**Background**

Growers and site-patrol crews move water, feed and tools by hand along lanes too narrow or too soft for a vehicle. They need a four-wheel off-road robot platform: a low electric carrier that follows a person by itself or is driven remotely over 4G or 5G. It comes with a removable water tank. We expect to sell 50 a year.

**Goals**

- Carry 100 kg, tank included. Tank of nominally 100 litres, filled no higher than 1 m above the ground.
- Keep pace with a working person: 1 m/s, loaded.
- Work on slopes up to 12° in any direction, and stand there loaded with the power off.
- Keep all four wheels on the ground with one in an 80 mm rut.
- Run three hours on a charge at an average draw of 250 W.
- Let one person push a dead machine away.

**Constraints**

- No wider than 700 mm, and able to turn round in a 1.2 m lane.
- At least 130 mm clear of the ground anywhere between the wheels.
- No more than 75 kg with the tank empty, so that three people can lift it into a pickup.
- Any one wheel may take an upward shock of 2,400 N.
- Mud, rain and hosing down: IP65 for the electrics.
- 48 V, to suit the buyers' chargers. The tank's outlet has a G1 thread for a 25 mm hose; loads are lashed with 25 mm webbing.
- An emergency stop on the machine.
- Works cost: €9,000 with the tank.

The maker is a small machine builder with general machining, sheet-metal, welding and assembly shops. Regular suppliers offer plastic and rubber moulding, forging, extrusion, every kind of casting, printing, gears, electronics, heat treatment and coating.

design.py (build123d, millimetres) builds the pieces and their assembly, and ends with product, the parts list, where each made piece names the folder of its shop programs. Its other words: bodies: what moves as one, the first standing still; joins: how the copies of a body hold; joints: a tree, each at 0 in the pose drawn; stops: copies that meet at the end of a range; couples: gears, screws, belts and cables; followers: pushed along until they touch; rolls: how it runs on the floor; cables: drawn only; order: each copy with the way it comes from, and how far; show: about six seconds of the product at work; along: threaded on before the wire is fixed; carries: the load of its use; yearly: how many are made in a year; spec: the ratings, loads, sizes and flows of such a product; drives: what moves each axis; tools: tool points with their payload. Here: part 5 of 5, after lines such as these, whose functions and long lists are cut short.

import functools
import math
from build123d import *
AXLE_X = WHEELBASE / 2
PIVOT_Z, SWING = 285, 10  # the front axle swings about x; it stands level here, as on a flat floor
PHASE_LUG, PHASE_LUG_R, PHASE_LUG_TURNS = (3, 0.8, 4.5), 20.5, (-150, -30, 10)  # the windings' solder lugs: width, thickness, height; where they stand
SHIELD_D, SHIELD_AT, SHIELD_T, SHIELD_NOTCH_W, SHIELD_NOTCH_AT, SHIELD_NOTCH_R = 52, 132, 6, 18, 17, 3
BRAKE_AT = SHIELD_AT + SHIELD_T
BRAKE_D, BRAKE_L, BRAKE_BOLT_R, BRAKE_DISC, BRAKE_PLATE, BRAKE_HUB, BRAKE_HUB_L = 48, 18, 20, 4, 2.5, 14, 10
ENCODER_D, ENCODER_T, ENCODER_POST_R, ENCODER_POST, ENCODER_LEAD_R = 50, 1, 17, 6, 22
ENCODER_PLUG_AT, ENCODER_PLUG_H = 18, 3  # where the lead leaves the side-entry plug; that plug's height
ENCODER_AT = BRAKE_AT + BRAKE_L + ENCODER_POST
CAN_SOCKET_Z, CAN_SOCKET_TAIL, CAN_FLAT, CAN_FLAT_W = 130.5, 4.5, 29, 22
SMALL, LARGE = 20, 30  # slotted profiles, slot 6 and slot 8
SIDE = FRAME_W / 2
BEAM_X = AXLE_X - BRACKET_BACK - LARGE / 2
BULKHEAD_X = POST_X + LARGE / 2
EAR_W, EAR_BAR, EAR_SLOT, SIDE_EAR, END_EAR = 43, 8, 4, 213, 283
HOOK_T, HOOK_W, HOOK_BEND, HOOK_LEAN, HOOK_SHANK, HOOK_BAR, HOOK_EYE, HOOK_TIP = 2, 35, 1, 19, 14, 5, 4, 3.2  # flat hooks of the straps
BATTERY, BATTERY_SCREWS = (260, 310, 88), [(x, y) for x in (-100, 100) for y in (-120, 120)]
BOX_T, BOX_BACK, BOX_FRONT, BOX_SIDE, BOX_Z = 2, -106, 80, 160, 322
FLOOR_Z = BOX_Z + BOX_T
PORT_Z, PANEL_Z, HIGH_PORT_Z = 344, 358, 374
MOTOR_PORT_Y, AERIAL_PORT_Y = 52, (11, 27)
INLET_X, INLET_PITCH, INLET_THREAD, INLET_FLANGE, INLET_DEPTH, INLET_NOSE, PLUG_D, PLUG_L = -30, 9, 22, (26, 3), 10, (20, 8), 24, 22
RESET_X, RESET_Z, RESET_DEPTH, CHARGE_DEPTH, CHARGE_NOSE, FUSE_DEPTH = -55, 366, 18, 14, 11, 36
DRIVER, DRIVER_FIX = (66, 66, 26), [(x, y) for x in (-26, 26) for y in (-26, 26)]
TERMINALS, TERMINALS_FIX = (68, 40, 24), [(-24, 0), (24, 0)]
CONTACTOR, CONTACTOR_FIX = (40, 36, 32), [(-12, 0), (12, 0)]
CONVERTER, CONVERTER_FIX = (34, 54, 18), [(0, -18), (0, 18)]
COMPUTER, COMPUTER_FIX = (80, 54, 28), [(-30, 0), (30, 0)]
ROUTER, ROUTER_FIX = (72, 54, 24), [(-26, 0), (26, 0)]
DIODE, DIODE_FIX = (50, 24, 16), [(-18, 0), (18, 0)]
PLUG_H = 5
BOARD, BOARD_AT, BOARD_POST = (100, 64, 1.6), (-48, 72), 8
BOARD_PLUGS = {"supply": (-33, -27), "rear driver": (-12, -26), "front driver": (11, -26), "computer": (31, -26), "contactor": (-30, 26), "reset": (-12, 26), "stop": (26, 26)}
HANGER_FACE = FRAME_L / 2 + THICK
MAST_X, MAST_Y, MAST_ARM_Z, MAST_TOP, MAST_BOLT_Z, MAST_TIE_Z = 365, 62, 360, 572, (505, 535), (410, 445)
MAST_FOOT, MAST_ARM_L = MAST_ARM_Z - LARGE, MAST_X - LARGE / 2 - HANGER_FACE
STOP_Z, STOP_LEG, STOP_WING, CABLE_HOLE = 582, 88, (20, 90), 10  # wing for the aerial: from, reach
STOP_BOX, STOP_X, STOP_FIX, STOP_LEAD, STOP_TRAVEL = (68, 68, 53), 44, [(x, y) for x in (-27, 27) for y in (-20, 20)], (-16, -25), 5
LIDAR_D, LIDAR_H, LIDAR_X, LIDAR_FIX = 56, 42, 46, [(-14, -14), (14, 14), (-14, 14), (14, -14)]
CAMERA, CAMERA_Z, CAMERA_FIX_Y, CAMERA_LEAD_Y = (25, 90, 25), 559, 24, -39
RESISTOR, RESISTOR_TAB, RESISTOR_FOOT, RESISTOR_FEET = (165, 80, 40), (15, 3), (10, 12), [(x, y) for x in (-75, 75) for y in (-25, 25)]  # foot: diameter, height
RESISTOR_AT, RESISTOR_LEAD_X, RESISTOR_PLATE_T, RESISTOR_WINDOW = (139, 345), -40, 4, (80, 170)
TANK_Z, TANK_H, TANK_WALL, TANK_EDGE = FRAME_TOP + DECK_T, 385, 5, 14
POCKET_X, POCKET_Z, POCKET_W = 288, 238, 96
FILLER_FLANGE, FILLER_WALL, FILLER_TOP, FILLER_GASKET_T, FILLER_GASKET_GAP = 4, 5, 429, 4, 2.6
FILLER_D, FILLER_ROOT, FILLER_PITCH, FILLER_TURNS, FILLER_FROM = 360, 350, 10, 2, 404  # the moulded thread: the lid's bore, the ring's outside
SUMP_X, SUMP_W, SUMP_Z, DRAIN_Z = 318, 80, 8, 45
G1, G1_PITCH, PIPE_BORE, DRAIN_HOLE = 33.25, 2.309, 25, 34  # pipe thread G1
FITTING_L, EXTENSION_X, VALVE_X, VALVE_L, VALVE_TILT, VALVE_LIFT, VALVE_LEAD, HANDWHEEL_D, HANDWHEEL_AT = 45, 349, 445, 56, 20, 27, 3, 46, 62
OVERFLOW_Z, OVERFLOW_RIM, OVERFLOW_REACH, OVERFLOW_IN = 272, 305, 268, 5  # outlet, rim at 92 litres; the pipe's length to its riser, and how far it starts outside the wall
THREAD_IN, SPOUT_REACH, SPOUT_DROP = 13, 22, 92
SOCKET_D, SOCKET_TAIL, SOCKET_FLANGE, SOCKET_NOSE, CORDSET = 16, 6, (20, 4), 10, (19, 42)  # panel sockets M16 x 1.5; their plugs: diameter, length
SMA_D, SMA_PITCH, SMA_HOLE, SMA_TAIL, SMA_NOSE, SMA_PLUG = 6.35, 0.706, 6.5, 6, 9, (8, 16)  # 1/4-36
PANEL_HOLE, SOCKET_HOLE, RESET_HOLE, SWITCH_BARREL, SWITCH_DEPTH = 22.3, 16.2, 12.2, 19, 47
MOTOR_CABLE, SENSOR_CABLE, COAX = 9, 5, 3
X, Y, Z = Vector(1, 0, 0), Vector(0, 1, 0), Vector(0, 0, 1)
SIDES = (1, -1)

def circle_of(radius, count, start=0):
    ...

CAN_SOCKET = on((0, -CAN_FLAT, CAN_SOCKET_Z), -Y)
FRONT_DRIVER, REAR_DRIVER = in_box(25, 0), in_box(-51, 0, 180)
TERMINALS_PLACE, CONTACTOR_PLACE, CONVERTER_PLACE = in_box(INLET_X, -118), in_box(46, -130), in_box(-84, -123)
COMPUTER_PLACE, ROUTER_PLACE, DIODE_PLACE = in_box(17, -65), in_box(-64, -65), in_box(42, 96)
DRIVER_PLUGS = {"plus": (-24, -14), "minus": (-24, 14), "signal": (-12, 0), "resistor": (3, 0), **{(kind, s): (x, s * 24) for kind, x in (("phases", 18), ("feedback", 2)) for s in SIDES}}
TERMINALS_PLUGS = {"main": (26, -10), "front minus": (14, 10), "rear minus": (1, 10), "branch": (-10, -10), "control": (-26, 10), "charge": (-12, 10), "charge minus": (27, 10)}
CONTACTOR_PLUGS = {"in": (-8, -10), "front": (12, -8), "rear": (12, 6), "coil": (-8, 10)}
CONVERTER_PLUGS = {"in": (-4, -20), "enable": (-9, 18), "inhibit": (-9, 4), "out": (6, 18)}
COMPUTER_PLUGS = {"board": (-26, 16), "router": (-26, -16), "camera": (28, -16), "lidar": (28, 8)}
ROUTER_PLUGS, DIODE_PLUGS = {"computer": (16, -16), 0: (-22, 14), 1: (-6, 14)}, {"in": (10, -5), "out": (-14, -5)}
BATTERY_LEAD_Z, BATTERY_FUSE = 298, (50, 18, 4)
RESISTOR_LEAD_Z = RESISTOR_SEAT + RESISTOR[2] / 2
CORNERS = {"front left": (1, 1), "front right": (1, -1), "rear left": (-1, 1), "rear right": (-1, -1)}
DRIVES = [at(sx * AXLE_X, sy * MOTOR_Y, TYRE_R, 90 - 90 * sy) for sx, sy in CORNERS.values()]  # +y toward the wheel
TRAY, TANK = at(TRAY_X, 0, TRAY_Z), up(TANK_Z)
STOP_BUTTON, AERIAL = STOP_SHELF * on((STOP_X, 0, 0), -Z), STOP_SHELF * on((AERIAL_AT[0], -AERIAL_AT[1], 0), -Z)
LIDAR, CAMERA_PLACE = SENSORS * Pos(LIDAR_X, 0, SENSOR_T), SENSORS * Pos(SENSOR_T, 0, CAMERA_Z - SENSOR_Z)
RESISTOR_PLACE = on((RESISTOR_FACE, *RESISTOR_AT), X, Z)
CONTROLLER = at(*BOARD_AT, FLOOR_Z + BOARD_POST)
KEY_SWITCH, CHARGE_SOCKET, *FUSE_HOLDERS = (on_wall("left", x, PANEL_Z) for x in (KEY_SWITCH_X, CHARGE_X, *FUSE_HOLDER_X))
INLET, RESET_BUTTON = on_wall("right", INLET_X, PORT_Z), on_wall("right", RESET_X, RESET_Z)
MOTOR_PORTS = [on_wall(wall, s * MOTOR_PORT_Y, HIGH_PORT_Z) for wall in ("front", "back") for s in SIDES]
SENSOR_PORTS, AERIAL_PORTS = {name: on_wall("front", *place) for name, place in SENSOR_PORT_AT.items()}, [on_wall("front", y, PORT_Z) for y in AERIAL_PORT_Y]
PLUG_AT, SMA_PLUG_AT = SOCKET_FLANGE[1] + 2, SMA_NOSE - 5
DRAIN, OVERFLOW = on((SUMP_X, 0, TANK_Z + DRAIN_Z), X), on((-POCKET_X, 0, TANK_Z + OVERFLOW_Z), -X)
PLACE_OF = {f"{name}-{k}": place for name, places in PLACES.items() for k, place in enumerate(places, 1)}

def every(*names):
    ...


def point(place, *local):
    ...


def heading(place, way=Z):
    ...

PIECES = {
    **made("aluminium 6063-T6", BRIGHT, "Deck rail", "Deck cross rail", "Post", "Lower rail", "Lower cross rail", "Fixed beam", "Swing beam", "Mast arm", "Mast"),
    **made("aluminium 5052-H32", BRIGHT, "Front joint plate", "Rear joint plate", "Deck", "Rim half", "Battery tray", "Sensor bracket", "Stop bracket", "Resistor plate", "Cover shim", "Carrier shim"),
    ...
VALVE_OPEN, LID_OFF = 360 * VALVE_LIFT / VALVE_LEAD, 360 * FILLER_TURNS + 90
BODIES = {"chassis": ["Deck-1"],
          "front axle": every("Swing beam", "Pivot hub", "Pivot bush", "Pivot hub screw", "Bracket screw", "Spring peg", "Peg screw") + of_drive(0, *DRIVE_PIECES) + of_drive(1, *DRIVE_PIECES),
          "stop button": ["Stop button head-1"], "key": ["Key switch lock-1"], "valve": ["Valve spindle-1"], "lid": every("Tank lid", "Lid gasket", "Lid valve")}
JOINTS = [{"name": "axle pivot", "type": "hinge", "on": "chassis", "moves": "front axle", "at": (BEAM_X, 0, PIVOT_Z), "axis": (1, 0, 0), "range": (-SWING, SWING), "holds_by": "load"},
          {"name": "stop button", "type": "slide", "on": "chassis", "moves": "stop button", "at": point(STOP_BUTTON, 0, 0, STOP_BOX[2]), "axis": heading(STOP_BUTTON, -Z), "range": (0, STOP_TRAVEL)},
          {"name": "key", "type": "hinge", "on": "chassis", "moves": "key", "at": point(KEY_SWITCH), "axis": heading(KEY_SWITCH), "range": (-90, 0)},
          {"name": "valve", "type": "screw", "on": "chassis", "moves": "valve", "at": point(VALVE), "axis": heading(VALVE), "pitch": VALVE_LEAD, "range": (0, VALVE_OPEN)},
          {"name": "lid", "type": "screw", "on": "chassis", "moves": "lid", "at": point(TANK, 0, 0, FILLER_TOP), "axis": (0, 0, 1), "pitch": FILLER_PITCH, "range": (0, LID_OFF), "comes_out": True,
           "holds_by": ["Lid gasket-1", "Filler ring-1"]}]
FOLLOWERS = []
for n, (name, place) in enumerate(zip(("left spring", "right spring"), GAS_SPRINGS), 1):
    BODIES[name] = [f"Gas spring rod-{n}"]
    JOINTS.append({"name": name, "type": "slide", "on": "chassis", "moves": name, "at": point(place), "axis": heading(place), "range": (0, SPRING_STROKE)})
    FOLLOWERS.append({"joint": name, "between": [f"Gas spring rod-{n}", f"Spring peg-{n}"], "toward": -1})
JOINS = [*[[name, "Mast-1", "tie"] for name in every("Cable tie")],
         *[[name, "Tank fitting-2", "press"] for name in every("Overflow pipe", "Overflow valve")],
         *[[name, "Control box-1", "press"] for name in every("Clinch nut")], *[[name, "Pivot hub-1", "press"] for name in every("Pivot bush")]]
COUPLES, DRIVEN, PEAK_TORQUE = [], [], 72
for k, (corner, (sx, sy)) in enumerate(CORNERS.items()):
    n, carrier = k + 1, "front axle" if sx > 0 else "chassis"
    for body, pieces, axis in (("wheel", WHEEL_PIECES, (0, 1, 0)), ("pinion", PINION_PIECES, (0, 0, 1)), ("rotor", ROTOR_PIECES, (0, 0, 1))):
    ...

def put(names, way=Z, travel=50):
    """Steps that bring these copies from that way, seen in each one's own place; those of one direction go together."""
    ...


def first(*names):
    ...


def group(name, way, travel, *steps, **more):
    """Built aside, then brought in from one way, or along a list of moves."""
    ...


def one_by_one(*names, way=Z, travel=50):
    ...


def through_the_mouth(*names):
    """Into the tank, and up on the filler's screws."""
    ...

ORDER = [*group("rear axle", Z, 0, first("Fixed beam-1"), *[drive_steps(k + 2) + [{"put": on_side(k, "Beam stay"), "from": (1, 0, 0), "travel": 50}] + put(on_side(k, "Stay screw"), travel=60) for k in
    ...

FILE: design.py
         *group("tank", Z, 300, first("Tank-1"), group("tank fitting", [-SUMP_X * X, FILLER_TOP * Z], 0, first("Tank fitting-1"), put(["Fitting gasket-1"], -Z)),
                group("overflow fitting", [POCKET_X * X, FILLER_TOP * Z], 0, first("Tank fitting-2"), put(["Fitting gasket-2"], -Z)),
                one_by_one("Fitting nut"),
                # the overflow pipe goes in level through the mouth, and back into its fitting
                [{"put": ["Overflow pipe-1"], "path": [(POCKET_X + OVERFLOW_IN - (OVERFLOW_REACH + PIPE_BORE / 2) / 2, 0, 0), (0, 0, FILLER_TOP)]}],
                one_by_one("Overflow valve", "Drain extension"), put(every("Valve body", "Valve spindle"), X), one_by_one("Spout", way=X),
                one_by_one("Filler gasket", "Filler ring", "Filler screw", travel=80), through_the_mouth("Filler washer", "Filler nut"),
                [{"put": every("Tank lid", "Lid gasket", "Lid valve"), "from": (0, 0, 1), "travel": 50, "lead": FILLER_PITCH, "at": point(TANK)}]),
         # the straps come with their hooks sewn on; each hook goes on its ear from below, and the strap is threaded through its buckle
         *[{"put": [hook], "path": [(0, 0, -HOOK_TIP - 0.2), [3 * EAR_BAR * v for v in heading(PLACE_OF[hook], X)]]} for hook in every("Strap hook")],
         {"put": every("Strap tether"), "in_place": "tied"}, *one_by_one("Strap buckle"), {"put": every("Left strap", "Right strap"), "in_place": "threaded"}]


# ---------------------------------------------------------------- cables

def cable(d, finish, *corners, bodies=()):
    """Straight runs from corner to corner, joined by bends of a little over three diameters. The first corners lie on the bodies named, the rest on the chassis."""
    corners, radius = [Vector(corner) for corner in corners], 3.2 * d
    runs = [(b - a).normalized() for a, b in zip(corners, corners[1:])]
    through = [(0, corners[0], runs[0])]
    for k, (u, v) in enumerate(zip(runs, runs[1:]), 1):
        half = math.radians(u.get_angle(v)) / 2
        if u == v:
            continue
        through += [(k, corners[k] - u * radius * math.tan(half), u), (k, corners[k] + (v - u).normalized() * radius * (1 / math.cos(half) - 1), (u + v).normalized()), (k, corners[k] + v * radius * math.tan(half), v)]
    through.append((len(runs), corners[-1], runs[-1]))
    return {"d": d, "finish": finish, "through": [[bodies[k] if k < len(bodies) else "chassis", [round(c, 2) for c in p], [round(c, 3) for c in way]] for k, p, way in through]}


def plug(place, size, plugs, name):
    return point(place, *plugs[name], size[2] + PLUG_H)


def arch(d, finish, start, end, top, *by):
    """Up from one plug, over the units at that height, and down into another."""
    return cable(d, finish, start, *[(x, y, top) for x, y, *_ in (start, *by, end)], end)


def from_wall(d, finish, place, depth, end, top, *by):
    """From the back of a switch or socket, up to that height and down into a plug."""
    return cable(d, finish, point(place, 0, 0, -depth), point(place, 0, 0, -depth - 3.3 * d), *[(x, y, top) for x, y, *_ in (*by, end)], end)


def drive_cables(k):
    """The hybrid cordset from the can to the box, the leads from its socket to the driver, and those in the can: three phases, brake and encoder."""
    drive, port, (sx, sy) = DRIVES[k], MOTOR_PORTS[k], list(CORNERS.values())[k]
    body, driver, tail, trough = ["front axle" if sx > 0 else "chassis"] * 6, (FRONT_DRIVER, REAR_DRIVER)[sx < 0], CAN_SOCKET_TAIL - CAN_FLAT, SHIELD_AT - 2.5
    lugs = [(*circle_of(PHASE_LUG_R - PHASE_LUG[1] / 2, 1, angle)[0], trough) for angle in PHASE_LUG_TURNS]
    start, end = point(drive * CAN_SOCKET, 0, 0, PLUG_AT + CORDSET[1]), point(port, 0, 0, PLUG_AT + CORDSET[1])
    loop = [(AXLE_X - 28, sy * 54, 384), (BEAM_X - 10, *end[1:])] if sx > 0 else [(-BEAM_X - 10, *end[1:])]  # the front one has slack for the swing
    in_can = lambda d, finish, *corners: cable(d, finish, *[point(drive, *corner) for corner in corners], bodies=body)
    to_driver = lambda d, finish, kind, aside, reach: cable(d, finish, *[(point(port, 0, 0, -depth)[0], sy * (MOTOR_PORT_Y + aside), HIGH_PORT_Z) for depth in (SOCKET_TAIL, reach)],
                                                            *[(*plug(driver, DRIVER, DRIVER_PLUGS, (kind, sx * sy))[:2], z) for z in (HIGH_PORT_Z, FLOOR_Z + DRIVER[2] + PLUG_H)])
    riser = lambda x: [(x, tail, SHIELD_AT), (x, tail + 4, SHIELD_AT), (x, tail + 4, BRAKE_AT - 0.5), (x, -ENCODER_LEAD_R, BRAKE_AT + 3)]
    return [cable(MOTOR_CABLE, "black rubber", start, (start[0], start[1] - sy * 30, start[2]), *loop, end, bodies=body[:2]),
            to_driver(5, "orange plastic", "phases", -3, 22), to_driver(4, GREY, "feedback", 3, 30),
            *[in_can(2.2, finish, (x, tail, trough), (x, -17, trough), lug) for x, lug, finish in zip((-3, 3), lugs, ("blue plastic", "yellow plastic"))],
            in_can(2.2, "brown plastic", (0, tail, trough), (0, -14, trough), (13, -6.5, trough), lugs[2]),
            in_can(1.2, RED, *riser(-2), (-2, 1 - ENCODER_LEAD_R, BRAKE_AT + BRAKE_L - 6)),
            in_can(1.2, GREY, *riser(2), *[(2, -r, ENCODER_AT - ENCODER_PLUG_H / 2) for r in (ENCODER_LEAD_R, ENCODER_PLUG_AT)])]


def down_the_mast(finish, name, x, z, fan, *head):
    """From a unit down the mast's right side, back along the arm and through hanger and bulkhead to its socket."""
    end, beside = point(SENSOR_PORTS[name], 0, 0, PLUG_AT + CORDSET[1]), MAST_Y - (LARGE + SENSOR_CABLE) / 2
    return cable(SENSOR_CABLE, finish, *head, (x, beside, MAST_TIE_Z[1] + 17), (x, beside, z), (HANGER_FACE + 35, beside, z), (fan, end[1], z), (BEAM_X + 20, end[1], z), (BULKHEAD_X, *end[1:]), end)


def aerial_leads(k):
    """Down the mast's left side and under its arm; in the box, on to the router."""
    x, y, beside, under = MAST_X - 7 + 6 * k, AERIAL_PORT_Y[k], MAST_Y + (LARGE + COAX) / 2, MAST_FOOT - 12
    start = point(AERIAL, 4 * k - 2, 0, 0)
    return [cable(COAX, "light grey plastic", start, (*start[:2], STOP_Z - 30), (x, beside, MAST_TIE_Z[1] + 17), (x, beside, under - 6 * k), (x - 22, y, under - 6 * k), (x - 44, y, PORT_Z),
                  point(AERIAL_PORTS[k], 0, 0, SMA_PLUG_AT + SMA_PLUG[1])),
            from_wall(COAX, "light grey plastic", AERIAL_PORTS[k], SMA_TAIL, on_router(k), *AERIAL_WAYS[k])]


on_front, on_rear = (functools.partial(plug, place, DRIVER, DRIVER_PLUGS) for place in (FRONT_DRIVER, REAR_DRIVER))
on_terminals = functools.partial(plug, TERMINALS_PLACE, TERMINALS, TERMINALS_PLUGS)
on_contactor = functools.partial(plug, CONTACTOR_PLACE, CONTACTOR, CONTACTOR_PLUGS)
on_converter = functools.partial(plug, CONVERTER_PLACE, CONVERTER, CONVERTER_PLUGS)
on_computer = functools.partial(plug, COMPUTER_PLACE, COMPUTER, COMPUTER_PLUGS)
on_router = functools.partial(plug, ROUTER_PLACE, ROUTER, ROUTER_PLUGS)
on_diode = functools.partial(plug, DIODE_PLACE, DIODE, DIODE_PLUGS)
on_board = functools.partial(plug, CONTROLLER, BOARD, BOARD_PLUGS)
RED, BLACK_LEAD, GREY = "red plastic", "black plastic", "grey plastic"
AERIAL_WAYS = ((363, (58, 12), (47, 12)), (364, (56, 38), (60, -4)))
CAMERA_LEAD, LIDAR_LEAD, STOP_BUTTON_LEAD = point(CAMERA_PLACE, 0, CAMERA_LEAD_Y, 0), point(LIDAR, *circle_of(LIDAR_D / 2, 1, 225)[0], 10), point(STOP_BUTTON, *STOP_LEAD, 0)
RESISTOR_LEAD, RESISTOR_PLUG = point(RESISTOR_PLACE, RESISTOR_LEAD_X, RESISTOR[1] / 2, RESISTOR_LEAD_Z), point(SENSOR_PORTS["resistor"], 0, 0, PLUG_AT + CORDSET[1])

# Rails
#   48 V, 60 A fuse in the battery (20 Ah): sealed plug, terminal block, contactor, both drivers; 6 mm2. Four motors draw 17 A rated and 52 A peak.
#   48 V, 8 A fuse in the left wall: charging socket (10 A), blocking diode, fuse, terminal block, and the minus lead back. The diode leaves the socket dead.
#   48 V, 5 A fuse in the left wall: terminal block to converter, which the key switch turns on. The charger's plug ties the socket's third contact to minus;
#   the yellow lead takes that to the converter's inhibit input, so the 24 V fall, the contactor opens and the brakes close, whatever the key says.
#   24 V, 4 A: converter to controller board, and from there to computer, router and sensors (0.9 A), contactor coil (0.13 A) and the four brakes (1.2 A).
#   Lidar and camera are fed by their Ethernet leads. 5 V and 3.3 V: on the controller board. 5 V, 0.1 A: each driver to its encoders.
# Loads
#   Motors, brakes, encoders, thermistors: the front driver serves the front pair and the rear driver the rear pair, each by one 9 mm hybrid cordset
#   with a plug at both ends: three phases of 1.5 mm2 (4.3 A rated, 13 A peak), two cores for the brake and eight screened ones.
#   Drivers: CAN and the 24 V for their brake outputs, from the board. Each of the board's three CAN plugs has a TVS array.
#   Braking resistor: the front driver's chopper, 310 W at 56 V; a loaded descent of 15 degrees returns 290 W. Its thermal switch makes the drivers slow down.
#   Stop button: a four-core cable to the board; one contact lies in the contactor's coil, the other in the brakes' 24 V.
#   Reset button: two cores to the board. Aerial: two coaxial leads to the router. Router: Ethernet and 24 V from the computer.
# The board's plugs differ by their pin count: contactor 2, reset button 3, both drivers 4, computer 5, stop button 6.
# Every outside lead ends in a keyed plug on the box; the plugs pass the windows of hanger and bulkhead.
CABLES = [
    *[cable(5, finish, (x, -BATTERY[1] / 2 - 4, BATTERY_LEAD_Z), (x, -SIDE - 11, BATTERY_LEAD_Z), (x, -SIDE - 11, PORT_Z), (x, -BOX_SIDE - INLET_FLANGE[1] - 1 - PLUG_L, PORT_Z))
      for finish, x in ((RED, INLET_X + INLET_PITCH / 2), (BLACK_LEAD, INLET_X - INLET_PITCH / 2))],
    *[cable(5, finish, point(INLET, x, 0, -INLET_DEPTH), point(TERMINALS_PLACE, x, -TERMINALS[1] / 2, PORT_Z - FLOOR_Z)) for finish, x in ((RED, INLET_PITCH / 2), (BLACK_LEAD, -INLET_PITCH / 2))],
    arch(5, RED, on_terminals("main"), on_contactor("in"), 378),
    arch(5, RED, on_contactor("front"), on_front("plus"), 387),
    arch(5, RED, on_contactor("rear"), on_rear("plus"), 380),
    arch(5, BLACK_LEAD, on_terminals("front minus"), on_front("minus"), 373, (13, -40)),
    arch(5, BLACK_LEAD, on_terminals("rear minus"), on_rear("minus"), 387),
    arch(4, BLACK_LEAD, on_terminals("branch"), on_converter("in"), 378),
    from_wall(4, RED, FUSE_HOLDERS[0], FUSE_DEPTH, on_terminals("control"), 377, (-46, 91)),
    from_wall(4, RED, FUSE_HOLDERS[1], FUSE_DEPTH, on_terminals("charge"), 372),
    from_wall(4, RED, CHARGE_SOCKET, CHARGE_DEPTH, on_diode("in"), 362),
    from_wall(4, BLACK_LEAD, CHARGE_SOCKET * Pos(4.5, -2), CHARGE_DEPTH, on_terminals("charge minus"), 393, (56, 90)),
    from_wall(3, "yellow plastic", CHARGE_SOCKET * Pos(-4.5, -2), CHARGE_DEPTH, on_converter("inhibit"), 393, (40, 95), (-70, -100)),
    from_wall(4, RED, FUSE_HOLDERS[1] * Pos(4, 0), FUSE_DEPTH, on_diode("out"), 386),
    from_wall(3, GREY, KEY_SWITCH, SWITCH_DEPTH, on_converter("enable"), 381, (-40, 40)),
    arch(4, BLACK_LEAD, on_converter("out"), on_board("supply"), 367),
    arch(4, GREY, on_board("rear driver"), on_rear("signal"), 369, (-52, 33)),
    arch(4, GREY, on_board("front driver"), on_front("signal"), 380),
    arch(4, GREY, on_board("computer"), on_computer("board"), 374),
    arch(3, GREY, on_board("contactor"), on_contactor("coil"), 384),
    from_wall(3, GREY, RESET_BUTTON, RESET_DEPTH, on_board("reset"), 367, (-67, -110)),
    from_wall(4, GREY, SENSOR_PORTS["stop"], SOCKET_TAIL, on_board("stop"), 380, (48, 29)),
    from_wall(4, "blue plastic", SENSOR_PORTS["camera"], SOCKET_TAIL, on_computer("camera"), 388),
    from_wall(4, "blue plastic", SENSOR_PORTS["lidar"], SOCKET_TAIL, on_computer("lidar"), 388),
    from_wall(4, RED, SENSOR_PORTS["resistor"], SOCKET_TAIL, on_front("resistor"), 369, (61, -10)),
    arch(3, "blue plastic", on_computer("router"), on_router("computer"), 367),
    cable(SENSOR_CABLE, "white rubber", RESISTOR_LEAD, (RESISTOR_LEAD[0], MAST_Y - LARGE, RESISTOR_LEAD[2]), (MAST_X, 0, MAST_FOOT - 12),
          *[(x, RESISTOR_PLUG[1], PORT_Z + 6) for x in (HANGER_FACE + 35, BEAM_X + 20)], (BULKHEAD_X, *RESISTOR_PLUG[1:]), RESISTOR_PLUG),
    down_the_mast(BLACK_LEAD, "camera", MAST_X, HIGH_PORT_Z, 235, CAMERA_LEAD, (MAST_X, *CAMERA_LEAD[1:])),
    down_the_mast(BLACK_LEAD, "lidar", MAST_X - 8, HIGH_PORT_Z + 8, 250, LIDAR_LEAD, *[(x, LIDAR_LEAD[1] - 20, LIDAR_LEAD[2]) for x in (LIDAR_LEAD[0] - 20, MAST_X - 8)]),
    down_the_mast("yellow plastic", "stop", MAST_X + 8, HIGH_PORT_Z - 8, 272, STOP_BUTTON_LEAD, (*STOP_BUTTON_LEAD[:2], CAMERA_Z - 15)),
    *[lead for k in range(len(AERIAL_PORTS)) for lead in aerial_leads(k)],
    *[lead for k in range(len(DRIVES)) for lead in drive_cables(k)],
]

product = {
    "name": "Off-road carrier",
    "yearly": 50,
    "pieces": PIECES,
    "bodies": BODIES,
    "joins": JOINS,
    "joints": JOINTS,
    "stops": [{"joint": "axle pivot", "at": s * SWING, "between": ["Swing beam-1", f"Buffer-{k}"]} for k, s in enumerate(SIDES, 1)],
    "couples": COUPLES,
    "followers": FOLLOWERS,
    "drives": DRIVEN,
    "rolls": {"along": (1, 0, 0), "wheels": [[f"{corner} wheel", f"Tyre-{k}"] for k, corner in enumerate(CORNERS, 1)]},
    "tools": [{"on": "Deck-1", "at": (0, 0, TANK_Z), "payload_kg": 100}],
    "carries": [{"on": ["Deck-1"], "newtons": 1000}],
    "cables": CABLES,
    "order": ORDER,
    "show": [{"move": {"roll": 1400}, "seconds": 2.2}, {"move": {"valve": VALVE_OPEN}, "seconds": 1}, {"move": {"valve": 0}, "seconds": 1}, {"move": {"roll": 0}, "seconds": 2.2}],
    "spec": {"grams": 67000, "volts": 48, "watts": 250, "ip": 65, "run_hours": 3,
             "loads": [{"joint": "front right wheel", "newton_metres": PEAK_TORQUE}, {"on": "Wheel hub-2", "newtons": 2400, "way": (0, 0, 1)}],
             "flows": [{"of": "water", "bar": 0.04, "in": point(DRAIN, 0, 0, -TANK_WALL), "out": (VALVE_X + VALVE_L / 2 + SPOUT_REACH, 0, TANK_Z + DRAIN_Z - SPOUT_DROP + 3),
                        "open": {"valve": VALVE_OPEN}, "shut": {"valve": 0}, "bore": 20}]},
}
